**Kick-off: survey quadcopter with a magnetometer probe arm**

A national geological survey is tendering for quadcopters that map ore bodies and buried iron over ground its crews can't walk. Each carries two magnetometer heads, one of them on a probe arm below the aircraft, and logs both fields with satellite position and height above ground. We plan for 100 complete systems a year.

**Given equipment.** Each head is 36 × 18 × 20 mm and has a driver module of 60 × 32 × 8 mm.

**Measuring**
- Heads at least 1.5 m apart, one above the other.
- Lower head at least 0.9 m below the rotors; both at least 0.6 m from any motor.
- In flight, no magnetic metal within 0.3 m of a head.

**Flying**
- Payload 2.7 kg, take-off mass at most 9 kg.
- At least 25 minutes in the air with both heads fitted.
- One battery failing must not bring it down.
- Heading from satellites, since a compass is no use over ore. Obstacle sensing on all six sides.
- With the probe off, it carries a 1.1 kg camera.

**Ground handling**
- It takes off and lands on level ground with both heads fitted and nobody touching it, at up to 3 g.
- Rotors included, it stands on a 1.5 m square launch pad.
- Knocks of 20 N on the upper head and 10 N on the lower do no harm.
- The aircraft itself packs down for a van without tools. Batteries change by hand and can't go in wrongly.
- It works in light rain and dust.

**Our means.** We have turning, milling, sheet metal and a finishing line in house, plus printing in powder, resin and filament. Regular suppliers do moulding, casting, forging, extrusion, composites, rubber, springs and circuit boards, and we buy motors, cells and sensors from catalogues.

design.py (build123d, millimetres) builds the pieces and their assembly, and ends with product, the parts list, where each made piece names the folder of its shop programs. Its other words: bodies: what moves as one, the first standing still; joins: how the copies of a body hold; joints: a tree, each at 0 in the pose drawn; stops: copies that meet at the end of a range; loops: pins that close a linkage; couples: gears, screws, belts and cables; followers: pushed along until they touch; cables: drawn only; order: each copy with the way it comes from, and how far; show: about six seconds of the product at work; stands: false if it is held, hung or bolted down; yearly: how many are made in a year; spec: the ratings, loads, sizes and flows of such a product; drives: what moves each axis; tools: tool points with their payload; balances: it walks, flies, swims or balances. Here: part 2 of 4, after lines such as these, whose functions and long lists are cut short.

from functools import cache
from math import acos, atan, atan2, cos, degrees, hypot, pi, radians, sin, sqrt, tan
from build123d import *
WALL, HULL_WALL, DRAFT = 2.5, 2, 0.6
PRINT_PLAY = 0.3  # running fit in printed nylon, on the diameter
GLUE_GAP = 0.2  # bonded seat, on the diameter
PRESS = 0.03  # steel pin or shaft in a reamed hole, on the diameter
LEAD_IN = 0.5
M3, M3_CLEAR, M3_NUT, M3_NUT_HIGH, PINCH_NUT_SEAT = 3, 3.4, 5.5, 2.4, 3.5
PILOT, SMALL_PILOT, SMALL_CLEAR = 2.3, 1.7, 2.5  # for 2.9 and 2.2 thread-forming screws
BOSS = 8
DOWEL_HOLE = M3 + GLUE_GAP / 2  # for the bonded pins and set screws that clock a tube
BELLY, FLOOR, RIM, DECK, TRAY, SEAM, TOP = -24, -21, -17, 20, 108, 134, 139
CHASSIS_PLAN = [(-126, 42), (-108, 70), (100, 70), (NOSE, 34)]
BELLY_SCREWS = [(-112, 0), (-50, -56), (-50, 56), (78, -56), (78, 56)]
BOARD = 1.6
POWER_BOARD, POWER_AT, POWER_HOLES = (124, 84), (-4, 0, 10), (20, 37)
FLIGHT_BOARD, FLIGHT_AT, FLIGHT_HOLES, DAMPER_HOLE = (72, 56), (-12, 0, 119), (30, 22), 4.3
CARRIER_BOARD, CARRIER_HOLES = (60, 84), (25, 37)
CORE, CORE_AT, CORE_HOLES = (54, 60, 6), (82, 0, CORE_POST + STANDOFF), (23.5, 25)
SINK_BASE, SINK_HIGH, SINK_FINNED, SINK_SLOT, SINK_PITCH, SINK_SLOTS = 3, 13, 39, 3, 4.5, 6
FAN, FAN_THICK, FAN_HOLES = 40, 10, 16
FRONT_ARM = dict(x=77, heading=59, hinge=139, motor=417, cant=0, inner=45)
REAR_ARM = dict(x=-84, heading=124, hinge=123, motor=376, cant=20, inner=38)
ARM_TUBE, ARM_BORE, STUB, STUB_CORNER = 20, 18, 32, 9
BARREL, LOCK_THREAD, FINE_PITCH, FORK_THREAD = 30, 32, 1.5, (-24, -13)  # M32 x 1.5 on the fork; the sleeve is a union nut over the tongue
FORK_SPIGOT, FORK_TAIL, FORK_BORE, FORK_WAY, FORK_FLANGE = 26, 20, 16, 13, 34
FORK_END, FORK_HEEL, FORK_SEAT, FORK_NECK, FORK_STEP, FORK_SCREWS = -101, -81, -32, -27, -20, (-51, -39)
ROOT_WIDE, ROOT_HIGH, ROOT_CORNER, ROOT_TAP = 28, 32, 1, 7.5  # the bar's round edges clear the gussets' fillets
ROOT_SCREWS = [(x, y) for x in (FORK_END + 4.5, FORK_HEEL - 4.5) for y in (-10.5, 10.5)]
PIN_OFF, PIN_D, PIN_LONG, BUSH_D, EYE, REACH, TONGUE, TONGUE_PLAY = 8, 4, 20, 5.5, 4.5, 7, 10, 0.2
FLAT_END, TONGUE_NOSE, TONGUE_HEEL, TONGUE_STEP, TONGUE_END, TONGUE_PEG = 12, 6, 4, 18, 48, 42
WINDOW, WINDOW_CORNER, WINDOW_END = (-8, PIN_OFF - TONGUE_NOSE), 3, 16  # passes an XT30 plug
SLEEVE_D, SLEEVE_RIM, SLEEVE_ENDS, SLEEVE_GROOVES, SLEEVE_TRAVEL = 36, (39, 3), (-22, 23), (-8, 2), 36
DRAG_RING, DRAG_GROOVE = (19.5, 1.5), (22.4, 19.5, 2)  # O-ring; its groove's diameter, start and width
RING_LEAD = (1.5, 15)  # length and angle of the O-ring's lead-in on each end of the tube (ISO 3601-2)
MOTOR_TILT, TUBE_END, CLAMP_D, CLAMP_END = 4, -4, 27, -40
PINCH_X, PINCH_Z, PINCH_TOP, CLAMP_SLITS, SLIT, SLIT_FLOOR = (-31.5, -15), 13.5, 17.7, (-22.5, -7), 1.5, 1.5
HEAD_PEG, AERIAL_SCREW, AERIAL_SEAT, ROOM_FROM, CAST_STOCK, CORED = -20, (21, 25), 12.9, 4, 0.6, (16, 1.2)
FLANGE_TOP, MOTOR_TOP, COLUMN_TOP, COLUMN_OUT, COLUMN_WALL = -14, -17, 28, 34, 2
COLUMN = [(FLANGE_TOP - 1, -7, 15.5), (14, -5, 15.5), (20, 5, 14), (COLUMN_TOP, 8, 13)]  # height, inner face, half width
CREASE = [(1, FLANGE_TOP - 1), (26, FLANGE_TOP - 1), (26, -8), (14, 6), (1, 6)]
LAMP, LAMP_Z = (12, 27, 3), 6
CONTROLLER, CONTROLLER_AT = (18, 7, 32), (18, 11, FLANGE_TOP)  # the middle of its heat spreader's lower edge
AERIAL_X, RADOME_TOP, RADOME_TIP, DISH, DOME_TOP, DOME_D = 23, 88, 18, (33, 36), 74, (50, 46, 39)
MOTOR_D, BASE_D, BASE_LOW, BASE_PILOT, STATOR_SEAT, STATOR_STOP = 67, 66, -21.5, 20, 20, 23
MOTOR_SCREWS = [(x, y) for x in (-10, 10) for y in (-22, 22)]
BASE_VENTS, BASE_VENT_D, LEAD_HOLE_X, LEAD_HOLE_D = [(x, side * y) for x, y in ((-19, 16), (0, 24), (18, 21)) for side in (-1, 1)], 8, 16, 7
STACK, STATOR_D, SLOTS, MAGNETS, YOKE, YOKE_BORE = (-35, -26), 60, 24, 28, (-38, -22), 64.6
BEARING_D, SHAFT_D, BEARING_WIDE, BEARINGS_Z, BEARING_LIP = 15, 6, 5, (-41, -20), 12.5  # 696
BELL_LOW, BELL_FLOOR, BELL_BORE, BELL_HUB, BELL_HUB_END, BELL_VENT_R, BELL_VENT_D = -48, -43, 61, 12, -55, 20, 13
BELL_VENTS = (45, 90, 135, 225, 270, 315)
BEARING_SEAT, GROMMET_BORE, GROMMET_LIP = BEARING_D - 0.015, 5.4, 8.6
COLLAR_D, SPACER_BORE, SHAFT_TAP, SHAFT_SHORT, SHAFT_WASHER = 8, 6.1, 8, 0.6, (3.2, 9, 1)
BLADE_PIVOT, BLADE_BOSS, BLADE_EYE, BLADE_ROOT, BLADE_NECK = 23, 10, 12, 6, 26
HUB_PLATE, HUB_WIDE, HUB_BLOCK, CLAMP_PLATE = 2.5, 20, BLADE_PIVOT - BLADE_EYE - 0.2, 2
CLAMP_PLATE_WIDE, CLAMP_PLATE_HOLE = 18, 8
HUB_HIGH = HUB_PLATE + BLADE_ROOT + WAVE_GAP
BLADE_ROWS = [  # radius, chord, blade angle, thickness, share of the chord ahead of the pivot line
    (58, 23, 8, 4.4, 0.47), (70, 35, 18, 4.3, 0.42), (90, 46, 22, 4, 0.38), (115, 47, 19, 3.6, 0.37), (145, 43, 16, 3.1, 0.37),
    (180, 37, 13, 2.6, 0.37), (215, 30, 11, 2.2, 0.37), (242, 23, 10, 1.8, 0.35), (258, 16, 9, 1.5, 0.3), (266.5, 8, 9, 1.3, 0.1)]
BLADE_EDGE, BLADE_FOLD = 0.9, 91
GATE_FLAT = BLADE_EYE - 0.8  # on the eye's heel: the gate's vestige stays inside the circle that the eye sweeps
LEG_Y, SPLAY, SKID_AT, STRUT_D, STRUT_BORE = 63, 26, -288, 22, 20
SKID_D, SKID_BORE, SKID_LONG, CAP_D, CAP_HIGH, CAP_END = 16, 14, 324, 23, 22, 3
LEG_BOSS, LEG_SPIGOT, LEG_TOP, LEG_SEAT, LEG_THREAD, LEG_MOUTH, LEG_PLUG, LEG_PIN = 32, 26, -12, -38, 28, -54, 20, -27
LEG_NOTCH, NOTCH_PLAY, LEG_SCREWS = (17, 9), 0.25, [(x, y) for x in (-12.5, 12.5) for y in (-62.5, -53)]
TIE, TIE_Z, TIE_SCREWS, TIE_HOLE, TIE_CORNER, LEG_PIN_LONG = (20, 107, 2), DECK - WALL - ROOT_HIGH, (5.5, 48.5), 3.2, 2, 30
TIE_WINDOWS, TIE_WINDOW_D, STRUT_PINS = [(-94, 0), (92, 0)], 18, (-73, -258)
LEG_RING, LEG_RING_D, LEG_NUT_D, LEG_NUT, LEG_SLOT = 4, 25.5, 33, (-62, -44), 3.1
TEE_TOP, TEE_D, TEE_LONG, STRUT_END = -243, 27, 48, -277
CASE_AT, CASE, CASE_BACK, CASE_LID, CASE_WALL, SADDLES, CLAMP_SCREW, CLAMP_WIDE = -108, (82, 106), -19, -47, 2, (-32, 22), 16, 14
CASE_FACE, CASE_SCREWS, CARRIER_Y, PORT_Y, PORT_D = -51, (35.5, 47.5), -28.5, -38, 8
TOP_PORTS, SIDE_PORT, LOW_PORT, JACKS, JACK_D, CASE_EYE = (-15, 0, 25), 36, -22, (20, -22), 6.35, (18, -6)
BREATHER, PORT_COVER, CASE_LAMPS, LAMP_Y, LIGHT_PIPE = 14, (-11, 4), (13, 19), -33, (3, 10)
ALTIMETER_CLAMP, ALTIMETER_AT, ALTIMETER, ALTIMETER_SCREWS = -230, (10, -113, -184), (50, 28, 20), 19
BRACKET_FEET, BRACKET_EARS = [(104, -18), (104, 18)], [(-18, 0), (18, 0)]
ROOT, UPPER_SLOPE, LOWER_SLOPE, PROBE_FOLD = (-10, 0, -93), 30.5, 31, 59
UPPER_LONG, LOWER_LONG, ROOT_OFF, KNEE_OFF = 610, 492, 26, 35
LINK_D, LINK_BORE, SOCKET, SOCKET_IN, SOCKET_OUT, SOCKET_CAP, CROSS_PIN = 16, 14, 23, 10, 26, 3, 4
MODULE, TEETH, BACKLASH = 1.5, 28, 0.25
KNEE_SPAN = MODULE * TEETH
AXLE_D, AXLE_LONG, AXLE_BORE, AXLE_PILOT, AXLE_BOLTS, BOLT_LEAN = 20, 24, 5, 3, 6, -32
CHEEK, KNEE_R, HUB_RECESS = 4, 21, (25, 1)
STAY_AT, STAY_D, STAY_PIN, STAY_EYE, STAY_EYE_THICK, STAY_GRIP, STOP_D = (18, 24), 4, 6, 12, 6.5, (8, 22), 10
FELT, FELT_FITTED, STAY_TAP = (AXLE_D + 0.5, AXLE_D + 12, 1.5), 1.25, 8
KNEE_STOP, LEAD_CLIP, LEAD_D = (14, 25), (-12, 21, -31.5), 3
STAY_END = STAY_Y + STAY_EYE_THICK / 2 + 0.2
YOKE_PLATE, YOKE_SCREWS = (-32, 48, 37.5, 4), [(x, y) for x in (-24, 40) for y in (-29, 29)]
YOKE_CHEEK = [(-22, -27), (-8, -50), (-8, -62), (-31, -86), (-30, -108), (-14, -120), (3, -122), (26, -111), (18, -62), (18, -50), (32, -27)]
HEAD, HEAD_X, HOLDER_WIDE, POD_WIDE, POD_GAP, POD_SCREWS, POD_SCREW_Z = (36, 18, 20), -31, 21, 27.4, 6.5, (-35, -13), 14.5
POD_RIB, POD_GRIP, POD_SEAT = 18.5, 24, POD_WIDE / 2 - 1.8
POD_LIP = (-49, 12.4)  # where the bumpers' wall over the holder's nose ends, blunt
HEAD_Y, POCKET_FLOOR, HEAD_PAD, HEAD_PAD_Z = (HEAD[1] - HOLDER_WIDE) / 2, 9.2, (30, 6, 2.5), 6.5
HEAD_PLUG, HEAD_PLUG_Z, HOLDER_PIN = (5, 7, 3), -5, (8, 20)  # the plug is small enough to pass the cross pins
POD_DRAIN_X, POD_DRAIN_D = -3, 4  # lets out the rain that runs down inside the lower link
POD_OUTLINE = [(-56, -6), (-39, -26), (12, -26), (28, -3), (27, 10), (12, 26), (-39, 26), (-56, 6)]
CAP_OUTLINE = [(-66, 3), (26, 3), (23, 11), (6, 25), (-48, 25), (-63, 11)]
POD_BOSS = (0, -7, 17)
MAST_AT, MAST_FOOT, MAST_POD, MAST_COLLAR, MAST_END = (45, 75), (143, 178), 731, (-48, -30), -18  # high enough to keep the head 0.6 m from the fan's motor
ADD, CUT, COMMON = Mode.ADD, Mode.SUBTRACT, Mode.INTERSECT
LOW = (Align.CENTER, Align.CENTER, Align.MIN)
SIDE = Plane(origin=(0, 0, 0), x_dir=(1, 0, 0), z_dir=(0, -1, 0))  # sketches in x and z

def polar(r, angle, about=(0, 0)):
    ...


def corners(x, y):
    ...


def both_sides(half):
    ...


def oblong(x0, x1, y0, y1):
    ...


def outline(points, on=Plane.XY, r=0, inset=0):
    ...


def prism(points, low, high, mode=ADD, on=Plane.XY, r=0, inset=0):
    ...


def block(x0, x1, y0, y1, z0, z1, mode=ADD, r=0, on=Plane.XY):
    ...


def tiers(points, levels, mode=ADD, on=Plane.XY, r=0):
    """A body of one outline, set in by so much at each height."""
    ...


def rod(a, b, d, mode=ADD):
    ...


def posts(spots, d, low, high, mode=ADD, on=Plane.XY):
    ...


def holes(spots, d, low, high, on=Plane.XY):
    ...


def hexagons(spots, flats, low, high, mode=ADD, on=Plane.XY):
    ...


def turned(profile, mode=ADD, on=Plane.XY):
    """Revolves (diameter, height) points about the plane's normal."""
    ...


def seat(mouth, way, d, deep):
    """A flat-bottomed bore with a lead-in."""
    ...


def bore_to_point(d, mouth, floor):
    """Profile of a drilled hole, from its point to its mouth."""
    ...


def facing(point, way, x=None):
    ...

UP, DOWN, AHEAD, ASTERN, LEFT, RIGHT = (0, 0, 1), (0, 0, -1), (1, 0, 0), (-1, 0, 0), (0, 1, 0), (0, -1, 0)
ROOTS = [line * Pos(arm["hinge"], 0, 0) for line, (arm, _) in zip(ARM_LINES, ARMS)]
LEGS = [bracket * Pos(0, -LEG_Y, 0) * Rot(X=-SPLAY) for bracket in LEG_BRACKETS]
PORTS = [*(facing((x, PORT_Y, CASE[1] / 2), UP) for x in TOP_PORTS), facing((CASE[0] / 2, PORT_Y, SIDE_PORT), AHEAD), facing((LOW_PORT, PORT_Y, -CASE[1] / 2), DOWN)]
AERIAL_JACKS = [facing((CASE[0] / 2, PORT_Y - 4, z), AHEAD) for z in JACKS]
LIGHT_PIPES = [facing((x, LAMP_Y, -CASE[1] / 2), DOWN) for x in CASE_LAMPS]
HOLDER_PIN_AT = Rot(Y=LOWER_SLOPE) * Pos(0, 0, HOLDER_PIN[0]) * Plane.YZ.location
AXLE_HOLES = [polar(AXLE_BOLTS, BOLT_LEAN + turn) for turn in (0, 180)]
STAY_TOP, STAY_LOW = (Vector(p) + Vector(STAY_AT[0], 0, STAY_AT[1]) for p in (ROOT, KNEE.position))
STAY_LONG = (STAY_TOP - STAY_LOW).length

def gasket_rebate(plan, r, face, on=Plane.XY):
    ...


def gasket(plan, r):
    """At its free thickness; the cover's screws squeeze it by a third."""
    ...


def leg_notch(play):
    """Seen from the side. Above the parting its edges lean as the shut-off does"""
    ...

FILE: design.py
def make_heat_sink():
    with BuildPart() as part:
        block(-CORE[0] / 2, CORE[0] / 2, -CORE[1] / 2, CORE[1] / 2, 0, SINK_BASE)
        block(-SINK_FINNED / 2, SINK_FINNED / 2, -CORE[1] / 2, CORE[1] / 2, SINK_BASE, SINK_HIGH)
        with Locations((0, 0, SINK_BASE)), GridLocations(SINK_PITCH, 0, SINK_SLOTS, 1):
            Box(SINK_SLOT, CORE[1], SINK_HIGH, align=LOW, mode=CUT)
        holes(corners(*CORE_HOLES), M3_CLEAR, 0, SINK_BASE)
        holes(corners(FAN_HOLES, FAN_HOLES), M3, 0, SINK_HIGH)
    return part.part


def bare_board(size, spots, hole):
    with BuildPart() as part:
        block(-size[0] / 2, size[0] / 2, -size[1] / 2, size[1] / 2, 0, BOARD, r=3)
        holes(corners(*spots), hole, 0, BOARD)
    return part.part


def make_power_board():
    return bare_board(POWER_BOARD, POWER_HOLES, 3.2)


def make_flight_board():
    return bare_board(FLIGHT_BOARD, FLIGHT_HOLES, DAMPER_HOLE)


def make_carrier_board():
    return bare_board(CARRIER_BOARD, CARRIER_HOLES, 3.2)


# Rotor arms. The hinge pieces lie along x, with the pin along z and the fold toward +y.
def fork_profile():
    (last, first), tail = FORK_THREAD, FORK_TAIL - GLUE_GAP / 2
    return [(FORK_BORE + 1, FORK_END), (tail - 1, FORK_END), (tail, FORK_END + LEAD_IN), (tail, FORK_HEEL), (FORK_SPIGOT - 1, FORK_HEEL), (FORK_SPIGOT, FORK_HEEL + LEAD_IN),
            (FORK_SPIGOT, FORK_SEAT), (FORK_FLANGE, FORK_SEAT), (FORK_FLANGE, FORK_NECK), (BARREL - 0.5, FORK_NECK), (BARREL - 0.5, last), (LOCK_THREAD, last), (LOCK_THREAD, first - 1),
            (BARREL, first), (BARREL, REACH - LEAD_IN), (BARREL - 1, REACH), (FORK_WAY, REACH), (FORK_WAY, FORK_STEP + (FORK_BORE - FORK_WAY) / 2 / tan(radians(59))),
            (FORK_BORE, FORK_STEP), (FORK_BORE, FORK_END + LEAD_IN)]


def make_root_block():
    """Takes the fork's tail inside the body. Its top bears on the deck and its foot is screwed to the tie, 32 mm apart"""
    with BuildPart() as part:
        block(-ROOT_WIDE / 2, ROOT_WIDE / 2, TIE_Z, TIE_Z + ROOT_HIGH, FORK_END, FORK_HEEL, r=ROOT_CORNER, on=Plane.YZ)
        seat((FORK_HEEL, 0, 0), ASTERN, FORK_TAIL, FORK_HEEL - FORK_END)
        for at in ROOT_SCREWS:
            turned([(0, TIE_Z), (M3, TIE_Z), (M3, TIE_Z + ROOT_TAP), *bore_to_point(2.5, TIE_Z + ROOT_TAP, TIE_Z + ROOT_TAP + 1.5)[::-1]], CUT, Plane.XY.move(Pos(*at, 0)))
    return part.part


def make_arm_fork():
    flat = PIN_OFF + EYE
    with BuildPart() as part:
        turned(fork_profile(), on=Plane.YZ)
        block(-REACH, REACH + 1, -BARREL, BARREL, -(TONGUE + TONGUE_PLAY) / 2, (TONGUE + TONGUE_PLAY) / 2, CUT)
        prism([(REACH + 1, PIN_OFF - 1), (REACH - EYE, flat), (-FLAT_END, flat), (-FLAT_END, BARREL), (REACH + 1, BARREL)], -BARREL, BARREL, CUT)  # room to fold
        holes([(0, PIN_OFF)], PIN_D - PRESS, -BARREL, BARREL)
        holes([(x, 0) for x in FORK_SCREWS], M3, -BARREL, BARREL)
    return part.part


def tongue_profile():
    spigot = ARM_BORE - 0.1
    return [(0, -TONGUE_NOSE), (BARREL, -TONGUE_NOSE), (BARREL, TONGUE_STEP - LEAD_IN), (BARREL - 1, TONGUE_STEP), (spigot, TONGUE_STEP), (spigot, TONGUE_END - LEAD_IN),
            (spigot - 1, TONGUE_END), (FORK_WAY + 1, TONGUE_END), *bore_to_point(FORK_WAY, TONGUE_END - LEAD_IN, REACH + 5)[::-1]]


def make_arm_tongue():
    """Folded, the leads lie round its nose, which is flush with their window and gives them three diameters of radius."""
    flat = PIN_OFF + EYE
    with BuildPart() as part:
        turned(tongue_profile(), on=Plane.YZ)
        block(-TONGUE_NOSE - 1, REACH, -BARREL, BARREL, -BARREL, BARREL, CUT)
        block(-TONGUE_NOSE, REACH, PIN_OFF - TONGUE_NOSE, flat, -TONGUE / 2, TONGUE / 2)
        for end, r in ((0, TONGUE_NOSE), (-1, TONGUE_HEEL)):
            fillet(part.edges().filter_by(Axis.Z).group_by(Axis.X)[0].sort_by(Axis.Y)[end], r)
        block(0, FLAT_END, flat, BARREL, -BARREL, BARREL, CUT)  # room to fold
        block(*WINDOW, -FORK_WAY / 2, FORK_WAY / 2, REACH, WINDOW_END, CUT, WINDOW_CORNER, Plane.YZ)
        holes([(0, PIN_OFF)], BUSH_D, -TONGUE, TONGUE)
        holes([(TONGUE_PEG, 0)], M3, -BARREL, BARREL)  # the lower one takes the set screw that clocks the tube
    return part.part


def sleeve_outside():
    (start, end), (rim, wide) = SLEEVE_ENDS, SLEEVE_RIM
    grooves = [p for x in SLEEVE_GROOVES for p in ((SLEEVE_D, x), (SLEEVE_D - 2, x), (SLEEVE_D - 2, x + 3), (SLEEVE_D, x + 3))]
    return [(rim - 1, start), (rim, start + LEAD_IN), (rim, start + wide), (SLEEVE_D, start + wide + 1.5), *grooves, (SLEEVE_D, end - 9), (SLEEVE_D - 3, end - 2), (SLEEVE_D - 9, end)]


def sleeve_inside():
    """Thread, relief, the bore that spans the hinge, the shoulder that draws the tongue against the fork, and the O-ring's groove."""
    (start, end), first, (groove, at, wide), nose = SLEEVE_ENDS, FORK_THREAD[1], DRAG_GROOVE, ARM_TUBE + 0.5
    return [(LOCK_THREAD, start), (LOCK_THREAD, first), (LOCK_THREAD + 0.3, first), (LOCK_THREAD + 0.3, first + 3), (BARREL + 0.1, first + 3), (BARREL + 0.1, TONGUE_STEP),
            (nose, TONGUE_STEP), (nose, at), (groove, at), (groove, at + wide), (nose, at + wide), (nose, end)]


def make_lock_sleeve():
    with BuildPart() as part:
        turned([*sleeve_outside(), *sleeve_inside()[::-1]], on=Plane.YZ)
    return part.part


def tube(d, bore, long):
    """A length of stock."""
    with BuildPart() as part:
        posts([(0, 0)], d, 0, long)
        if bore:
            holes([(0, 0)], bore, 0, long)
    return part.part


def arm_tube_long(arm):
    return arm["motor"] + TUBE_END - arm["hinge"] - TONGUE_STEP


def arm_tube_holes(arm):
    """Turn from the underside, and place along the tube: one for the housing's set screw, one for the tongue's. A canted arm has one for each hand."""
    return [(0, arm_tube_long(arm) + HEAD_PEG - TUBE_END), *((turn, TONGUE_PEG - TONGUE_STEP) for turn in sorted({-arm["cant"], arm["cant"]}))]


def ring_lead(end, inward):
    """Diameter and place of the tip and the foot of the cone that the sleeve's O-ring rides up."""
    long, angle = RING_LEAD
    return [(ARM_TUBE - 2 * long * tan(radians(angle)), end), (ARM_TUBE, end + inward * long)]


def arm_tube(arm):
    """The edges of lead-ins and cross holes are rounded with emery, and the ring goes on with silicone grease."""
    long = arm_tube_long(arm)
    with BuildPart() as part:
        turned([(ARM_BORE, 0), (ARM_BORE, long), *ring_lead(long, -1), *ring_lead(0, 1)[::-1]])
        for turn, z in arm_tube_holes(arm):
            rod((0, 0, z), (*polar(ARM_TUBE, turn), z), DOWEL_HOLE, CUT)
    return part.part


def make_front_arm_tube():
    return arm_tube(FRONT_ARM)


def make_rear_arm_tube():
    return arm_tube(REAR_ARM)


def column_section(z, inner, half, inset=0):
    return outline(oblong(inner + inset, COLUMN_OUT - inset, inset - half, half - inset), Plane.XY.offset(z), 8 - inset)


ARM_PLANE = Plane(Rot(Y=MOTOR_TILT))
ARM_ALONG, ARM_ACROSS = Plane(Rot(Y=MOTOR_TILT) * facing((0, 0, 0), AHEAD, UP)), Plane(Rot(Y=MOTOR_TILT) * SIDE.location)


@cache
def housing_room():
    """Open below, over the motor base. One wall is a flat bed for the speed controller."""
    with BuildPart() as part:
        loft([column_section(z, max(inner, ROOM_FROM - COLUMN_WALL), half, COLUMN_WALL) for z, inner, half in [(MOTOR_TOP - 1, *COLUMN[0][1:]), *COLUMN[1:]]], ruled=True)
        block(0, COLUMN_OUT, CONTROLLER_AT[1], COLUMN_OUT, MOTOR_TOP - 1, COLUMN_TOP, CUT)
        posts([(0, 0)], BASE_PILOT - 2 * CAST_STOCK, MOTOR_TOP - 1, FLANGE_TOP + 2.5)
    return part.part


@cache
def housing_casting():
    """Aluminium: it stands in the rotor's inflow, and sheds the heat of controller and motor."""
    pinch, low = [(x, PINCH_Z) for x in PINCH_X], MOTOR_TOP - CAST_STOCK
    with BuildPart() as part:
        loft([column_section(*row) for row in [(low, *COLUMN[0][1:]), *COLUMN]], ruled=True)
        turned([(0, low), (BASE_D, low), (BASE_D, MOTOR_TOP + 1.5), (BASE_D - 8, FLANGE_TOP), (0, FLANGE_TOP)])
        turned([(0, CLAMP_END), (CLAMP_D - 3, CLAMP_END), (CLAMP_D - 0.5, CLAMP_END + 2), (CLAMP_D + 0.5, 2), (0, 2)], on=ARM_ALONG)
        prism([(-34, -6), (-26, FLANGE_TOP - 1), (0, FLANGE_TOP - 1), (0, -6)], -6, 6, on=SIDE)
        prism(CREASE, -COLUMN[0][2] - 0.6, COLUMN[0][2] + 0.6, on=SIDE)
        block(CLAMP_END + 2.5, 4, 6, PINCH_TOP, -9, 9, r=3.5, on=ARM_ACROSS)
        add(housing_room(), mode=CUT)
        holes([(0, CORED[1])], CORED[0], CLAMP_END - 2, ROOM_FROM + 2, Plane.YZ)  # the leads' way, which is opened up for the tube
        for side in (-1, 1):
            holes([AERIAL_SCREW], 4.8, side * AERIAL_SEAT, side * 16, SIDE)
        holes([AERIAL_SCREW], SMALL_CLEAR, -16, 16, SIDE)
        holes(pinch, M3_CLEAR, -9, 9, ARM_ACROSS)
        holes(pinch, 6.4, 6, 15, ARM_ACROSS)
        hexagons(pinch, M3_NUT + PRINT_PLAY, -15, -PINCH_NUT_SEAT, CUT, ARM_ACROSS)
        block(-LAMP[0] / 2 - 0.1, LAMP[0] / 2 + 0.1, LAMP_Z - LAMP[1] / 2 - 0.1, LAMP_Z + LAMP[1] / 2 + 0.1, COLUMN_OUT - 4, COLUMN_OUT + 1, CUT, 3, Plane.YZ)
    return part.part


def make_motor_housing():
    bore = ARM_TUBE + 0.1
    with BuildPart() as part:
        add(housing_casting())
        split(bisect_by=Plane.XY.offset(MOTOR_TOP))
        holes([(0, 0)], BASE_PILOT + 0.1, MOTOR_TOP, FLANGE_TOP + 0.5)
        holes(MOTOR_SCREWS, M3_CLEAR, MOTOR_TOP, FLANGE_TOP)
        holes(BASE_VENTS, BASE_VENT_D, MOTOR_TOP, FLANGE_TOP)  # in line with the motor base's
        turned([(0, CLAMP_END), (bore + 2 * LEAD_IN, CLAMP_END), (bore, CLAMP_END + LEAD_IN), (bore, TUBE_END), (0, TUBE_END)], CUT, ARM_ALONG)
        block(CLAMP_END - 1, CLAMP_SLITS[1], -SLIT / 2, SLIT / 2, 0, 22, CUT, on=ARM_PLANE)
        for x in CLAMP_SLITS:
            block(x - SLIT, x, -16, 16, SLIT_FLOOR, 22, CUT, on=ARM_PLANE)
        holes([(HEAD_PEG, 0)], M3, -20, 0, ARM_PLANE)  # a set screw, shut in by the motor base, clocks the tube and keeps it in
    return part.part


def column_spigot():
    _, inner, half = COLUMN[-1]
    extrude(column_section(COLUMN_TOP - 4, inner, half, COLUMN_WALL + GLUE_GAP / 2), 5)


def aerial_lugs():
    """They take the cover's two screws."""
    (x, z), neck = AERIAL_SCREW, COLUMN[-1][2] - COLUMN_WALL - GLUE_GAP / 2
    for side in (-1, 1):
        block(x - 3.5, x + 3.5, side * 6.3, side * neck, z - 2.6, COLUMN_TOP + 1)
    holes([AERIAL_SCREW], SMALL_PILOT, -neck, neck, SIDE)


def make_radome():
    _, inner, half = COLUMN[-1]
    tip = lambda z, inset: outline(oblong(AERIAL_X - RADOME_TIP / 2 + inset, AERIAL_X + RADOME_TIP / 2 - inset, inset - RADOME_TIP / 2, RADOME_TIP / 2 - inset), Plane.XY.offset(z), 7.5 - inset)
    with BuildPart() as part:
        loft([column_section(COLUMN_TOP, inner, half), tip(RADOME_TOP - 1.5, 0), tip(RADOME_TOP, 1.5)], ruled=True)
        column_spigot()
        loft([column_section(COLUMN_TOP - 4, inner, half, 3.6), column_section(COLUMN_TOP + 2, inner, half, 3.6), column_section(COLUMN_TOP + 6, inner + 1, half, 2.2), tip(RADOME_TOP - 3, 1.6)], ruled=True, mode=CUT)
        block(AERIAL_X - 2.5, AERIAL_X + 2.5, -7.8, 7.8, RADOME_TOP - 14, RADOME_TOP - 2)
        block(AERIAL_X - 0.6, AERIAL_X + 0.6, -6.1, 6.1, RADOME_TOP - 15, RADOME_TOP - 4, CUT)
        aerial_lugs()
    return part.part


def make_antenna_dish():
    _, inner, half = COLUMN[-1]
    with BuildPart() as part:
        extrude(column_section(COLUMN_TOP, inner, half), DISH[0] - COLUMN_TOP)
        column_spigot()
        turned([(0, DISH[0] - 2), (DOME_D[0] - 22, DISH[0] - 2), (DOME_D[0], DISH[0]), (DOME_D[0], DISH[1]), (DOME_D[1] - 3.4, DISH[1]), (DOME_D[1] - 3.4, DISH[1] + 2.5),
                (DOME_D[1] - 7, DISH[1] + 2.5), (DOME_D[1] - 7, DISH[1] - 1), (0, DISH[1] - 1)], on=Plane.XY.move(Pos(AERIAL_X, 0, 0)))
        extrude(column_section(COLUMN_TOP - 4, inner, half, 3.6), 14, mode=CUT)
        aerial_lugs()
    return part.part


def make_antenna_dome():
    skirt, low, top = DOME_D
    with BuildPart() as part:
        turned([(0, DOME_TOP), (top, DOME_TOP), (low, DISH[1] + 6), (skirt, DISH[1] + 1), (skirt, DISH[1]), (low - 3.2, DISH[1]), (low - 3.2, DISH[1] + 6), (top - 4, DOME_TOP - 2), (0, DOME_TOP - 2)])
        fillet(part.edges().filter_by(GeomType.CIRCLE).sort_by(Axis.Z)[-1], 3)
    return part.part


# Motor and propeller
def base_outside():
    return [(BASE_PILOT - 1, FLANGE_TOP), (BASE_PILOT, FLANGE_TOP - LEAD_IN), (BASE_PILOT, MOTOR_TOP), (BASE_D, MOTOR_TOP), (BASE_D, BASE_LOW), (STATOR_STOP, BASE_LOW),
            (STATOR_STOP, STACK[1]), (STATOR_SEAT - 0.05, STACK[1]), (STATOR_SEAT - 0.05, BEARINGS_Z[0] + LEAD_IN), (STATOR_SEAT - 1.05, BEARINGS_Z[0])]


def base_inside():
    """A bearing seat from each end, with a shoulder between them."""
    (low, upper), mouth = BEARINGS_Z, BEARING_D + 0.6
    return [(mouth, low), (BEARING_SEAT, low + 0.3), (BEARING_SEAT, low + BEARING_WIDE), (BEARING_LIP, low + BEARING_WIDE),
            (BEARING_LIP, upper), (BEARING_SEAT, upper), (BEARING_SEAT, FLANGE_TOP - 0.3), (mouth, FLANGE_TOP)]


def make_motor_base():
    with BuildPart() as part:
        turned([*base_outside(), *base_inside()])
        holes(MOTOR_SCREWS, M3, BASE_LOW, MOTOR_TOP)
        holes(BASE_VENTS, BASE_VENT_D, BASE_LOW, MOTOR_TOP)
        holes([(LEAD_HOLE_X, 0)], LEAD_HOLE_D, BASE_LOW, MOTOR_TOP)
    return part.part


def bell_outside():
    rim, spigot, pilot = YOKE[0] + 2.5, YOKE_BORE - 0.05, BELL_HUB - 0.05
    return [(pilot - 1, BELL_HUB_END), (pilot, BELL_HUB_END + LEAD_IN), (pilot, BELL_LOW), (MOTOR_D - 4, BELL_LOW), (MOTOR_D, BELL_LOW + 2),
            (MOTOR_D, YOKE[0] - 0.5), (MOTOR_D - 1, YOKE[0]), (spigot, YOKE[0]), (spigot, rim - 0.3), (spigot - 0.6, rim)]


def make_motor_bell():
    outside = bell_outside()
    with BuildPart() as part:
        turned([(SHAFT_D, BELL_HUB_END), *outside, (BELL_BORE, outside[-1][1]), (BELL_BORE, BELL_FLOOR), (SHAFT_D, BELL_FLOOR)])
        holes([polar(BELL_VENT_R, a) for a in BELL_VENTS], BELL_VENT_D, BELL_LOW, BELL_FLOOR)
        holes([(side * BLADE_PIVOT, 0) for side in (-1, 1)], M3, BELL_LOW, BELL_FLOOR)
    return part.part


def shaft_outside(stock=0):
    """stock: left on the diameter of both seats, for grinding."""
    top, tight = BEARINGS_Z[1] + BEARING_WIDE - SHAFT_SHORT, SHAFT_D + PRESS
    return [(tight - 1, BELL_HUB_END), (tight + stock, BELL_HUB_END + LEAD_IN + stock / 2), (tight + stock, BELL_FLOOR), (COLLAR_D, BELL_FLOOR), (COLLAR_D, BEARINGS_Z[0]),
            (SHAFT_D + stock, BEARINGS_Z[0]), (SHAFT_D + stock, top - 0.3 - stock / 2), (SHAFT_D - 0.6, top)]


def make_motor_shaft():
    outside = shaft_outside()
    top = outside[-1][1]
    with BuildPart() as part:
        turned([(0, BELL_HUB_END), *outside, (M3, top), (M3, top - SHAFT_TAP), *bore_to_point(2.5, top - SHAFT_TAP, top - SHAFT_TAP - 2)[::-1]])
    return part.part


def make_bearing_spacer():
    """Between the inner rings, so that the shaft screw's pull passes the balls by."""
    with BuildPart() as part:
        posts([(0, 0)], COLLAR_D, BEARINGS_Z[0] + BEARING_WIDE, BEARINGS_Z[1])
        holes([(0, 0)], SPACER_BORE, *BEARINGS_Z)
    return part.part


def make_propeller_hub():
    """Its bosses and centre block stand up along z; it hangs upside down under the bell."""
    pivots = [(side * BLADE_PIVOT, 0) for side in (-1, 1)]
    with BuildPart() as part:
        with BuildSketch():
            SlotCenterToCenter(2 * BLADE_PIVOT, HUB_WIDE)
        extrude(amount=HUB_PLATE)
        block(-HUB_BLOCK, HUB_BLOCK, -HUB_WIDE / 2, HUB_WIDE / 2, HUB_PLATE, HUB_HIGH)
        posts(pivots, BLADE_BOSS - 0.1, HUB_PLATE, HUB_HIGH)
        holes([(0, 0)], BELL_HUB, 0, HUB_HIGH)
        holes(pivots, M3_CLEAR, 0, HUB_HIGH)
    return part.part


def make_clamp_plate():
    with BuildPart() as part:
        with BuildSketch():
            SlotCenterToCenter(2 * BLADE_PIVOT, CLAMP_PLATE_WIDE)
            with GridLocations(2 * BLADE_PIVOT, 0, 2, 1):
                Circle(M3_CLEAR / 2, mode=CUT)
            Circle(CLAMP_PLATE_HOLE / 2, mode=CUT)
        extrude(amount=CLAMP_PLATE)
    return part.part


def blade_chords(hand):
    """For each station along the blade: x, leading edge, trailing edge, thickness, height of the edges."""
    rows = [(BLADE_NECK - 1, (hand * (BLADE_EYE - 0.2), 0), (-hand * (BLADE_EYE - 0.2), 0), BLADE_ROOT - 0.2, 2.6)]
    for k, (r, chord, angle, thick, ahead) in enumerate(BLADE_ROWS):
        y, z = polar(chord, angle)
        rows.append((r - BLADE_PIVOT, (hand * y * ahead, z * ahead), (hand * y * (ahead - 1), z * (ahead - 1)), thick, BLADE_EDGE + (0.8 if k == 0 else 0)))
    return rows


def blade_section(k, x, lead, trail, thick, edge):
    camber = min(0.5 + 0.2 * k, 0.85)
    skin = lambda rise, land: [(lead[0] + (trail[0] - lead[0]) * u, lead[1] + (trail[1] - lead[1]) * u + land + rise * h) for u, h in ((0, 0), (0.12, 0.68), (0.35, 1), (0.68, 0.7), (1, 0))]
    upper, lower = skin((thick - edge) * camber, edge / 2), skin((edge - thick) * (1 - camber), -edge / 2)
    with BuildSketch(Plane.YZ.offset(x)) as sketch:
        with BuildLine():
            Spline(*upper)
            Line(upper[-1], lower[-1])
            Spline(*lower[::-1])
            Line(lower[0], upper[0])
        make_face()
    return sketch.sketch


def blade():
    with BuildPart() as part:
        with BuildSketch():
            Circle(BLADE_EYE)
            Rectangle(BLADE_NECK, 2 * BLADE_EYE, align=(Align.MIN, Align.CENTER))
            Circle(BLADE_BOSS / 2 + 0.05, mode=CUT)
            split(bisect_by=Plane.YZ.offset(-GATE_FLAT))
        extrude(amount=BLADE_ROOT / 2, both=True)
        loft([blade_section(k, *row) for k, row in enumerate(blade_chords(1))])
    return part.part


def make_anticlockwise_blade():
    return blade()


def make_clockwise_blade():
    with BuildPart() as part:
        add(blade())
        mirror(about=Plane.XZ, mode=Mode.REPLACE)
    return part.part


# Legs
def make_leg_bracket():
    """Fills a notch in the chassis's side, and bears on the deck."""
    (half, notch), under, leg, side, tie = LEG_NOTCH, DECK - WALL, LEGS[0], -CHASSIS_PLAN[1][1], TIE[0] / 2 + 1
    with BuildPart() as part:
        prism([(side, RIM), (-56, RIM), (-48.5, -4), (-48.5, under), (side + 4.2, under), (side + 3.2, under - 1), (side + 3.2, notch - 0.3), (side, notch - 0.3)], -half, half, on=Plane.YZ)
        for end in (-1, 1):  # its face follows the notch's leaning edges
            prism([(end * x, z) for x, z in [*leg_notch(0)[1:3], (half, notch)]], -side - 3.2, -side, CUT, SIDE)
        turned([(0, LEG_SEAT), (LEG_BOSS, LEG_SEAT), (LEG_BOSS, -5), (LEG_BOSS - 8, 3), (0, 3)], on=Plane(leg))
        block(-tie, tie, -57, -POWER_BOARD[1] / 2 - 1, TIE_Z, 2)  # lug for the tie
        block(-tie, tie, -TIE[1] / 2 - 0.5, 0, FLOOR, TIE_Z, CUT)
        holes([(x * TIE_SCREWS[0], -TIE_SCREWS[1]) for x in (-1, 1)], PILOT, TIE_Z, TIE_Z + 12)
        block(-8, 8, -64, -52, 2, under, CUT, 2)
        seat((leg * Pos(0, 0, LEG_SEAT)).position, leg.z_axis.direction, LEG_SPIGOT + GLUE_GAP, LEG_TOP - LEG_SEAT + 0.5)
        holes([(0, LEG_PIN)], M3_CLEAR, -half, half, Plane(leg * Plane.YZ.location))
        holes(LEG_SCREWS, PILOT, under - 12, under)
    return part.part


def on_root(root, x, y):
    return tuple((root * Pos(x, y, 0)).position)[:2]

def tie_outline():
    half, bar, edge = TIE[0] / 2, TIE[1] / 2, ROOT_WIDE / 2
    ends = []
    for root, arm, side in ((ROOTS[3], REAR_ARM, -1), (ROOTS[1], FRONT_ARM, 1)):
        waist = (half - side * edge * cos(radians(arm["heading"]))) / sin(radians(arm["heading"])) - arm["hinge"]
        ends.append([on_root(root, x, side * y) for x, y in ((waist, edge), (FORK_HEEL, edge), (FORK_HEEL, -edge))])
    return both_sides([*ends[0][::-1], (-half, half), (-half, bar), (half, bar), (half, half), *ends[1]])


def tie_holes():
    screws = [*corners(*TIE_SCREWS), *(on_root(root, *at) for root in ROOTS for at in ROOT_SCREWS)]
    return [(screws, TIE_HOLE), ([BELLY_SCREWS[0], *BRACKET_FEET], BOSS), (TIE_WINDOWS, TIE_WINDOW_D)]


def make_leg_tie():
    """Joins both leg brackets and all four root blocks. It takes the pull of thrust and landing, and the deck the push."""
    with BuildPart() as part:
        prism(tie_outline(), 0, TIE[2], r=TIE_CORNER)
        for spots, d in tie_holes():
            holes(spots, d, 0, TIE[2])
    return part.part


def leg_socket_profile():
    neck = LEG_SEAT - 3
    return [(LEG_PLUG, LEG_TOP), (LEG_SPIGOT - 1, LEG_TOP), (LEG_SPIGOT, LEG_TOP - LEAD_IN), (LEG_SPIGOT, LEG_SEAT), (LEG_BOSS, LEG_SEAT), (LEG_BOSS, neck), (LEG_THREAD - 3, neck),
            (LEG_THREAD - 3, neck - 3), (LEG_THREAD, neck - 3), (LEG_THREAD, LEG_MOUTH + 1.2), (LEG_THREAD - 2.4, LEG_MOUTH), (LEG_PLUG + 1, LEG_MOUTH), (LEG_PLUG, LEG_MOUTH + LEAD_IN)]


def make_leg_socket():
    with BuildPart() as part:
        turned(leg_socket_profile())
        holes([(0, LEG_PIN)], M3 - PRESS, -LEG_BOSS, LEG_BOSS, Plane.YZ)
    return part.part


def leg_plug_profile():
    top, ring, d, bore = LEG_PIN + 4, LEG_MOUTH - LEG_RING, LEG_PLUG - 0.1, 15
    low = ring - 1.5 * STRUT_BORE
    return [(bore, top), (d - 1, top), (d, top - LEAD_IN), (d, LEG_MOUTH), (LEG_RING_D, LEG_MOUTH), (LEG_RING_D, ring), (d, ring), (d, low + LEAD_IN), (d - 1, low), (bore, low)]


def make_leg_plug():
    with BuildPart() as part:
        turned(leg_plug_profile())
        block(-LEG_PLUG, LEG_PLUG, -LEG_SLOT / 2, LEG_SLOT / 2, LEG_PIN - 2, LEG_TOP, CUT)  # rides on the socket's cross pin
        holes([(0, STRUT_PINS[0])], DOWEL_HOLE, -LEG_PLUG, LEG_PLUG, Plane.YZ)
    return part.part


def leg_sleeve_profile():
    (low, top), lip = LEG_NUT, LEG_MOUTH - LEG_RING
    return [(LEG_THREAD, top), (LEG_NUT_D - 1, top), (LEG_NUT_D, top - LEAD_IN), (LEG_NUT_D, low + 3), (LEG_NUT_D - 6, low), (STRUT_D + 0.5, low), (STRUT_D + 0.5, lip),
            (LEG_THREAD + 0.4, lip), (LEG_THREAD + 0.4, lip + 3), (LEG_THREAD, lip + 3)]


def make_leg_sleeve():
    with BuildPart() as part:
        turned(leg_sleeve_profile())
    return part.part


def make_leg_strut():
    with BuildPart() as part:
        add(tube(STRUT_D, STRUT_BORE, LEG_MOUTH - LEG_RING - STRUT_END))
        holes([(0, z - STRUT_END) for z in STRUT_PINS], DOWEL_HOLE, -STRUT_D, STRUT_D, Plane.YZ)  # pins clock the plug and the skid
    return part.part


def make_skid():
    return tube(SKID_D, SKID_BORE, SKID_LONG)


def make_skid_tee():
    top, half = TEE_TOP - SKID_AT, TEE_LONG / 2
    with BuildPart() as part:
        turned([(0, -half), (SKID_D + 3, -half), (SKID_D + 6, 10 - half), (SKID_D + 6, half - 10), (SKID_D + 3, half), (0, half)], on=Plane.YZ)
        turned([(0, 0), (SKID_D + 4, 0), (TEE_D, 12), (TEE_D, top - 1), (TEE_D - 2, top), (0, top)])
        prism([(-21, 6), (21, 6), (12, 19), (-12, 19)], -4, 4, on=SIDE)
        seat((0, 0, top), DOWN, STRUT_D + GLUE_GAP, TEE_TOP - STRUT_END)
        seat((half, 0, 0), ASTERN, SKID_D + GLUE_GAP, TEE_LONG)
        holes([(0, STRUT_PINS[1] - SKID_AT)], M3 + GLUE_GAP, -TEE_D, TEE_D, Plane.YZ)
    return part.part


def make_skid_cap():
    with BuildPart() as part:
        turned([(0, CAP_END), (CAP_D - 1, CAP_END), (CAP_D, CAP_END - CAP_HIGH), (SKID_D - 0.5, CAP_END - CAP_HIGH), (SKID_D - 0.7, 0), (0, 0)])
        fillet(part.edges().filter_by(GeomType.CIRCLE).sort_by(Axis.Z)[-1], 3)
    return part.part


# Computer and altimeter on the right leg
def saddle(side, deep, on=Plane.XY):
    """Half of a clamp round the strut, which lies along z."""
    block(-CLAMP_SCREW - 5, CLAMP_SCREW + 5, side * 0.5, side * deep, -CLAMP_WIDE / 2, CLAMP_WIDE / 2, r=1.5, on=on)


def make_clamp_cap():
    with BuildPart() as part:
        saddle(1, 5.5)
        posts([(0, 0)], STRUT_D + 6, -CLAMP_WIDE / 2, CLAMP_WIDE / 2)
        block(-30, 30, -30, 0.5, -10, 10, CUT)
        holes([(0, 0)], STRUT_D, -10, 10)
        holes([(side * CLAMP_SCREW, 0) for side in (-1, 1)], M3_CLEAR, -6, 0, SIDE)
        holes([(side * CLAMP_SCREW, 0) for side in (-1, 1)], 6.2, -16, -5.5, SIDE)
    return part.part


def make_computer_case():
    x, z = CASE[0] / 2, CASE[1] / 2
    with BuildPart() as part:
        block(-x, x, -z, z, -CASE_BACK, -CASE_LID, r=3, on=SIDE)
        prism(oblong(-x, x, -z, z), CASE_WALL - CASE_BACK, -CASE_LID, CUT, SIDE, 1.5, CASE_WALL)
        for height in SADDLES:
            saddle(-1, 1 - CASE_BACK, Plane.XY.offset(height))
        holes([(0, 0)], STRUT_D, -z, z)
        holes([(side * CLAMP_SCREW, height) for side in (-1, 1) for height in SADDLES], PILOT, 0, 11, SIDE)
        posts(corners(*CASE_SCREWS), 8, 1 - CASE_BACK, -CASE_LID, on=SIDE)
        holes(corners(*CASE_SCREWS), SMALL_PILOT, -CASE_LID - 9, -CASE_LID, SIDE)
        posts(corners(*CARRIER_HOLES), 7, 1 - CASE_BACK, -CARRIER_Y, on=SIDE)
        holes(corners(*CARRIER_HOLES), PILOT, 0.8 - CASE_BACK, -CARRIER_Y, SIDE)
        for place in PORTS:
            holes([(0, 0)], PORT_D + PRINT_PLAY, -3, 1, Plane(place))
        for place in AERIAL_JACKS:
            holes([(0, 0)], JACK_D + PRINT_PLAY, -3, 1, Plane(place))
        for place in LIGHT_PIPES:
            holes([(0, 0)], LIGHT_PIPE[0] + GLUE_GAP, -3, 1, Plane(place))
        block(*PORT_COVER, PORT_Y - 4, PORT_Y + 4, -z - 0.8, -z, r=2)  # blanks a spare port
    return part.part


def make_computer_lid():
    x, z = CASE[0] / 2, CASE[1] / 2
    with BuildPart() as part:
        tiers(oblong(-x, x, -z, z), [(-CASE_LID, 0), (-CASE_FACE - 1, 0), (-CASE_FACE, 1)], on=SIDE, r=3)
        block(11 - x, x - 11, 4 - z, z - 4, -CASE_LID, -CASE_FACE - CASE_WALL, CUT, 2, SIDE)
        gasket_rebate(oblong(-x, x, -z, z), 3, -CASE_LID, SIDE)
        holes(corners(*CASE_SCREWS), SMALL_CLEAR, -CASE_LID, -CASE_FACE, SIDE)
        holes(corners(*CASE_SCREWS), 4.8, -CASE_FACE - 1.8, -CASE_FACE, SIDE)
        holes([CASE_EYE], BREATHER + 1, -CASE_FACE - 0.8, -CASE_FACE, SIDE)  # the breather's seat
        holes([CASE_EYE, *(polar(3.5, a, CASE_EYE) for a in range(0, 360, 60))], 2, -CASE_LID, -CASE_FACE, SIDE)
    return part.part


def make_computer_gasket():
    return gasket(oblong(-CASE[0] / 2, CASE[0] / 2, -CASE[1] / 2, CASE[1] / 2), 3)


def make_altimeter_bracket():
    """Built round the altimeter's top face, which is level in flight."""
    leg = Plane(Pos(ALTIMETER_AT).inverse() * LEGS[0] * Pos(0, 0, ALTIMETER_CLAMP))
    x, y = ALTIMETER[0] / 2 + 2, ALTIMETER[1] / 2 + 2
    with BuildPart() as part:
        saddle(1, 15, leg)
        block(-x, x, -y - 3, y, 0, 3, r=4)
        block(-x, x - 12, -y - 3, -y + 1.5, -32, 1)
        for edge in (-x, x - 16):
            prism([(-y - 2, -32), (-y - 2, -14), (-41, -22), (-44, -30), (-38, -36)], edge, edge + 4, on=Plane.YZ)
        holes([(0, 0)], STRUT_D, -12, 12, leg)
        holes([(side * CLAMP_SCREW, 0) for side in (-1, 1)], PILOT, -11, 0, Plane(leg.location * SIDE.location))
        holes([(side * ALTIMETER_SCREWS, 0) for side in (-1, 1)], M3_CLEAR, 0, 3)
    return part.part


# Probe arm
def make_probe_yoke():
    x0, x1, half, thick = YOKE_PLATE
    inner, root, (clip_x, clip_y, clip_z) = AXLE_LONG / 2, (ROOT[0], ROOT[2]), LEAD_CLIP
    with BuildPart() as part:
        block(x0, x1, -half, half, BELLY - thick, BELLY, r=6)
        for side in (-1, 1):
            prism(YOKE_CHEEK, *sorted((side * inner, side * (inner + CHEEK))), on=SIDE, r=4)
            prism([(side * (inner + 1), BELLY - 2), (side * (half - 3), BELLY - 2), (side * (inner + 1), -58)], 3, 7, on=Plane.YZ)
            holes([root], HUB_RECESS[0], side * (inner + CHEEK - HUB_RECESS[1]), side * (inner + CHEEK), SIDE)
            groove = [(FELT[0] - PRINT_PLAY, 0), (FELT[1] + PRINT_PLAY, 0), (FELT[1] + PRINT_PLAY, FELT_FITTED), (FELT[0] - PRINT_PLAY, FELT_FITTED)]
            turned(groove, CUT, Plane((ROOT[0], -side * SOCKET / 2, ROOT[2]), z_dir=(0, -side, 0)))  # for the felt
        block(-2, 12, -inner - 1, inner + 1, -46, BELLY - 1)
        block(clip_x - 4, clip_x + 4, clip_y - 4, clip_y + 4, clip_z - 3, BELLY - 1)  # clip for the sensor lead
        holes([(clip_y, clip_z)], LEAD_D, clip_x - 4, clip_x + 4, Plane.YZ)
        block(clip_x - 4, clip_x + 4, clip_y - 1.1, clip_y + 1.1, clip_z - 3, clip_z, CUT)
        holes([(root[0] + x, root[1] + z) for x, z in AXLE_HOLES], M3_CLEAR, -20, 20, SIDE)
        holes([(STAY_TOP.X, STAY_TOP.Z)], STAY_PIN + 0.1, -20, 20, SIDE)
        holes(YOKE_SCREWS, M3_CLEAR, BELLY - thick, BELLY)
    return part.part


def link_barrel(x, way):
    """The socket for a link's tube, which leaves along z (way 1) or against it, with the cross pin and the cable's way out."""
    seat((x, 0, way * SOCKET_OUT), (0, 0, -way), LINK_D + GLUE_GAP, SOCKET_OUT + SOCKET_IN)
    holes([(x, 0)], LINK_BORE - 1, 0, -way * (SOCKET_IN + 40))
    holes([(x, 0)], CROSS_PIN + GLUE_GAP, -SOCKET, SOCKET, SIDE)
    holes([(0, 0)], AXLE_D + PRINT_PLAY, -SOCKET, SOCKET, SIDE)


def make_root_socket():
    half, pin = SOCKET / 2, degrees(atan2(STAY_AT[1], STAY_AT[0])) - UPPER_SLOPE
    reach, out = hypot(*STAY_AT), -ROOT_OFF - half
    with BuildPart() as part:
        prism([(out, -SOCKET_OUT), (half - ROOT_OFF, -SOCKET_OUT), (6, -17), (6, SOCKET_IN + SOCKET_CAP), (out, SOCKET_IN + SOCKET_CAP)], -half, half, on=SIDE)
        chamfer(part.edges().filter_by(Axis.Z).group_by(Axis.X)[0], 4)
        with BuildSketch(SIDE):
            Circle(KNEE_R - 2)
            with BuildLine():
                quadrant = CenterArc((0, 0), reach, pin, -PROBE_FOLD)
            SlotArc(quadrant, STOP_D + 8)
            Polygon((0, 0), *(polar(reach, pin - PROBE_FOLD * k / 2) for k in (2, 1, 0)), align=None)
        extrude(amount=half, both=True)
        with BuildSketch(SIDE):
            with BuildLine():
                track = CenterArc((0, 0), reach, pin - 0.3, 0.6 - PROBE_FOLD)
            SlotArc(track, STOP_D + PRINT_PLAY)
        extrude(amount=half, both=True, mode=CUT)
        link_barrel(-ROOT_OFF, -1)
    return part.part


def sector(first, count, way):
    """Involute teeth, the first centred on that angle."""
    pitch_r = MODULE * TEETH / 2
    base_r, root_r, tip_r = pitch_r * cos(radians(20)), pitch_r - 1.25 * MODULE, pitch_r + MODULE
    involute = lambda r: tan(acos(base_r / r)) - acos(base_r / r)
    half = lambda r: degrees((pi * MODULE - BACKLASH) / 4 / pitch_r + involute(pitch_r) - involute(max(r, base_r)))
    flank = [base_r + (tip_r - base_r) * k / 4 for k in range(5)]
    with BuildSketch(Plane.XY) as tooth:
        with BuildLine():
            for side in (-1, 1):
                Spline(*[polar(r, side * half(r)) for r in flank])
            Polyline(*[polar(r, side * half(r)) for r, side in ((base_r, -1), (root_r - 1, -1), (root_r - 1, 1), (base_r, 1))])
            RadiusArc(polar(tip_r, half(tip_r)), polar(tip_r, -half(tip_r)), tip_r)
        make_face()
    with BuildSketch(SIDE) as wheel:
        Circle(root_r)
        with Locations(*[Rot(Z=first + way * k * 360 / TEETH) for k in range(count)]):
            add(tooth.sketch)
    return wheel.sketch


def knee_socket(slope, lag, heel):
    """The two stop lugs meet when the arm hangs, and take the lower link's weight off the stays."""
    half, (near, far), mesh = SOCKET / 2, KNEE_STOP, -90 - slope - lag
    out = KNEE_OFF + half
    with BuildPart() as part:
        prism([(out, SOCKET_OUT), (KNEE_OFF - half, SOCKET_OUT), (-3, 18.5), (0, 0), *heel, (out, -SOCKET_IN)], -half, half, on=SIDE)
        chamfer(part.edges().filter_by(Axis.Z).group_by(Axis.X)[-1], 4)
        prism([(near - 3, -6), (near, -KNEE_SPAN / 2), (far, -KNEE_SPAN / 2), (far + 3, 0)], -half, half, on=Plane(Rot(Y=slope) * SIDE.location))
        extrude(sector(mesh + 720 / TEETH, 12, -1), half, both=True)
        link_barrel(KNEE_OFF, 1)
    return part.part


def make_upper_knee_socket():
    return knee_socket(UPPER_SLOPE, 0, [(6, -17), (KNEE_OFF + 7, -SOCKET_IN - SOCKET_CAP - 3)])


def make_lower_knee_socket():
    return knee_socket(LOWER_SLOPE, 180 / TEETH, [(6, -17), (KNEE_OFF - 10, -28), (KNEE_OFF - 3, -31)])


def knee_plate(side):
    inner, outer = side * AXLE_LONG / 2, side * (AXLE_LONG / 2 + CHEEK)
    hubs, pilot = [(0, 0), (0, -KNEE_SPAN)], AXLE_BORE - PRINT_PLAY
    with BuildPart() as part:
        with BuildSketch(SIDE.offset(min(inner, outer))):
            Polygon((-KNEE_R, -KNEE_SPAN), (KNEE_R, -KNEE_SPAN), (KNEE_R, 2), (STAY_AT[0] + 6.5, STAY_AT[1] - 2), (STAY_AT[0] - 3, STAY_AT[1] + 6), (-KNEE_R + 8, 17), (-KNEE_R - 7, 17), (-KNEE_R - 7, 13), (-KNEE_R, 11), align=None)
            with Locations(hubs[1]):
                Circle(KNEE_R)
            with Locations(STAY_AT):
                Circle(7)
        extrude(amount=CHEEK)
        for x, z in hubs:  # pilots in the axles' bores set the gears' centres
            turned([(0, 0), (pilot, 0), (pilot, AXLE_PILOT - LEAD_IN), (pilot - 2 * LEAD_IN, AXLE_PILOT), (0, AXLE_PILOT)], on=Plane((x, -inner, z), z_dir=(0, side, 0)))
        holes(hubs, HUB_RECESS[0], outer - side * HUB_RECESS[1], outer, SIDE)
        holes([(x, z + hub) for _, hub in hubs for x, z in AXLE_HOLES], M3_CLEAR, inner, outer, SIDE)
        holes([STAY_AT], STAY_PIN + 0.1, inner, outer, SIDE)
        holes([STAY_AT], STAY_PIN + 3.3, inner, inner + side * 1.2, SIDE)
    return part.part


def make_right_knee_plate():
    return knee_plate(1)


def make_left_knee_plate():
    return knee_plate(-1)


def make_axle():
    half = AXLE_LONG / 2
    with BuildPart() as part:
        turned([(AXLE_BORE, -half), (AXLE_D - 1, -half), (AXLE_D, LEAD_IN - half), (AXLE_D, half - LEAD_IN), (AXLE_D - 1, half), (AXLE_BORE, half)])
        holes(AXLE_HOLES, M3_CLEAR, -half, half)
    return part.part


def make_friction_washer():
    """At its free thickness; the root socket squeezes it into the cheek's groove."""
    return make_ring(*FELT)


def make_stay_pin():
    with BuildPart() as part:
        turned([(0, 0), (STAY_PIN, 0), (STAY_PIN, STAY_END - LEAD_IN), (STAY_PIN - 1, STAY_END), (M3, STAY_END), (M3, STAY_END - STAY_TAP),
                *bore_to_point(2.5, STAY_END - STAY_TAP, STAY_END - STAY_TAP - 2)[::-1]])
        mirror(about=Plane.XY)
    return part.part


def stud_profile():
    inner, head = AXLE_LONG / 2, STAY_PIN + 3
    return [(M3, inner), (head, inner), (head, inner + 1.2), (STAY_PIN, inner + 1.2), (STAY_PIN, STAY_END - LEAD_IN), (STAY_PIN - 1, STAY_END), (M3, STAY_END)]


def make_stay_stud():
    with BuildPart() as part:
        turned(stud_profile())
    return part.part


def make_stop_sleeve():
    return tube(STOP_D, STAY_PIN, SOCKET)


def make_stay_eye():
    half = STAY_EYE_THICK / 2
    with BuildPart() as part:
        posts([(0, 0)], STAY_EYE, -half, half)
        turned([(0, 0), (STAY_EYE_THICK - 0.2, 0), (STAY_EYE_THICK - 0.2, STAY_GRIP[1] - 6), (STAY_D + 2.2, STAY_GRIP[1]), (0, STAY_GRIP[1])], on=Plane.YZ)
        holes([(0, 0)], STAY_PIN + PRINT_PLAY, -half, half)
        holes([(0, 0)], STAY_D + GLUE_GAP, *STAY_GRIP, Plane.YZ)
    return part.part


def make_stay():
    return tube(STAY_D, 0, STAY_LONG - 2 * STAY_GRIP[0])


def link_tube(long, pins):
    with BuildPart() as part:
        add(tube(LINK_D, LINK_BORE, long))
        holes([(0, z) for z in pins], CROSS_PIN + GLUE_GAP / 2, -LINK_D, LINK_D, SIDE)
    return part.part


def make_upper_link():
    return link_tube(UPPER_LONG + 2 * SOCKET_IN, (SOCKET_IN, SOCKET_IN + UPPER_LONG))


def make_lower_link():
    with BuildPart() as part:
        add(link_tube(LOWER_LONG + SOCKET_IN, (SOCKET_IN,)))
        holes([(0, LOWER_LONG + SOCKET_IN - HOLDER_PIN[0])], DOWEL_HOLE, -LINK_D, LINK_D, Plane.YZ)
    return part.part


def head_pocket():
    x, z = (HEAD[0] + PRINT_PLAY) / 2, (HEAD[2] + PRINT_PLAY) / 2
    block(HEAD_X - x, HEAD_X + x, -HOLDER_WIDE, POCKET_FLOOR, -z, z, CUT)


def pod_drain():
    holes([(POD_DRAIN_X, 0)], POD_DRAIN_D, min(z for _, z in POD_OUTLINE), HEAD_PLUG_Z)


def make_head_pad():
    return make_box(*HEAD_PAD, 1)


def lower_holder_outline():
    along, across = polar(1, 90 - LOWER_SLOPE), polar(1, -LOWER_SLOPE)
    mouth = [(POD_GRIP * along[0] + side * HOLDER_WIDE / 2 * across[0], POD_GRIP * along[1] + side * HOLDER_WIDE / 2 * across[1]) for side in (1, -1)]
    drop = lambda p, z: (p[0] + (z - p[1]) * tan(radians(LOWER_SLOPE)), z)
    return [(-51.5, -10), (-40, -POD_RIB), drop(mouth[0], -POD_RIB), *mouth, drop(mouth[1], POD_RIB), (-40, POD_RIB), (-51.5, 10)]


def make_lower_holder():
    along = Vector(sin(radians(LOWER_SLOPE)), 0, cos(radians(LOWER_SLOPE)))
    with BuildPart() as part:
        prism(lower_holder_outline(), -HOLDER_WIDE / 2, HOLDER_WIDE / 2, on=SIDE)
        head_pocket()
        seat(along * POD_GRIP, -along, LINK_D + GLUE_GAP, POD_GRIP)
        rod(along, along * -9, LINK_BORE - 2, CUT)
        block(HEAD_X, -4, -4, 4, -10, -2, CUT)
        pod_drain()
        holes([(0, 0)], M3 + GLUE_GAP, -HOLDER_PIN[1] / 2, HOLDER_WIDE, Plane(HOLDER_PIN_AT))
        holes([(x, side * POD_SCREW_Z) for x in POD_SCREWS for side in (-1, 1)], PILOT, -HOLDER_WIDE, HOLDER_WIDE, SIDE)
    return part.part


def make_upper_holder():
    low, top = MAST_COLLAR
    with BuildPart() as part:
        prism([(-55, -13), (-16, -13), (-10, -20), (10, -20), (12, -12), (12, 10), (3, POD_RIB), (-46, POD_RIB), (-55, 10)], -HOLDER_WIDE / 2, HOLDER_WIDE / 2, on=SIDE, r=2)
        turned([(0, low), (25, low), (28, low + 2), (28, top - 3), (20.6, top), (20.6, -16), (0, -16)])
        posts([POD_BOSS[:2]], POD_BOSS[2], 11, 15, on=Plane.YZ)
        head_pocket()
        seat((0, 0, low), UP, LINK_D + GLUE_GAP, MAST_END - low)
        holes([(0, 0)], LINK_BORE - 2, MAST_END - 1, 4)
        block(HEAD_X, 0, -4, 4, -8, 4, CUT)
        block(-8, 8, 9, 18, low + 2, top - 4, r=2)
        block(-0.6, 0.6, 0, 19, low - 1, top - 3, CUT)
        holes([(13.5, (low + top) / 2 - 1)], M3_CLEAR, -14, 14, Plane.YZ)
        holes([(13.5, (low + top) / 2 - 1)], 6.4, 6, 16, Plane.YZ)
        hexagons([(13.5, (low + top) / 2 - 1)], M3_NUT + PRINT_PLAY, -16, -PINCH_NUT_SEAT, CUT, Plane.YZ)
        holes([(x, POD_SCREW_Z) for x in POD_SCREWS], PILOT, -HOLDER_WIDE, HOLDER_WIDE, SIDE)
    return part.part


def bumper(shape, keep, room, screw_z):
    half, spots = POD_WIDE / 2, [(x, screw_z) for x in POD_SCREWS]
    with BuildPart() as part:
        tiers(shape, [(-half, 2.2), (1 - half, 0.7), (3 - half, 0), (half - 3, 0), (half - 1, 0.7), (half, 2.2)], on=SIDE, r=2.5)
        if keep:
            prism(keep, -half, half, COMMON, SIDE)
        prism(room, -HOLDER_WIDE / 2, HOLDER_WIDE / 2, CUT, SIDE)
        holes(spots, M3_CLEAR, -half, half, SIDE)
        for side in (-1, 1):
            holes(spots, 6.2, side * POD_SEAT, side * half, SIDE)
    return part.part


def make_upper_bumper():
    return bumper(POD_OUTLINE, [(-60, POD_GAP), (-9, POD_GAP), (11, 30), (-60, 30)],
                  [(-60, 0), (20, 0), (20, 30), (4, 30), (-3, POD_RIB + 0.2), (-40.2, POD_RIB + 0.2), POD_LIP, (-60, POD_LIP[1])], POD_SCREW_Z)


def make_lower_bumper():
    with BuildPart() as part:
        add(bumper(POD_OUTLINE, [(-60, -POD_GAP), (-60, -30), (35, -30), (35, 17), (16, 17), (-2, -POD_GAP)],
                   [(-60, -POD_LIP[1]), (POD_LIP[0], -POD_LIP[1]), (-40.2, -POD_RIB - 0.2), (1.4, -POD_RIB - 0.2), (24.3, 19.4), (-60, 19.4)], -POD_SCREW_Z))
        pod_drain()
    return part.part


def make_mast_bumper():
    return bumper(CAP_OUTLINE, None, [(-55.2, 0), (12.2, 0), (12.2, 10.2), (3.2, POD_RIB + 0.2), (-46.2, POD_RIB + 0.2), (-55.2, 10.2)], POD_SCREW_Z)


def make_mast():
    return tube(LINK_D, LINK_BORE, MAST_POD + MAST_END - MAST_FOOT[0])
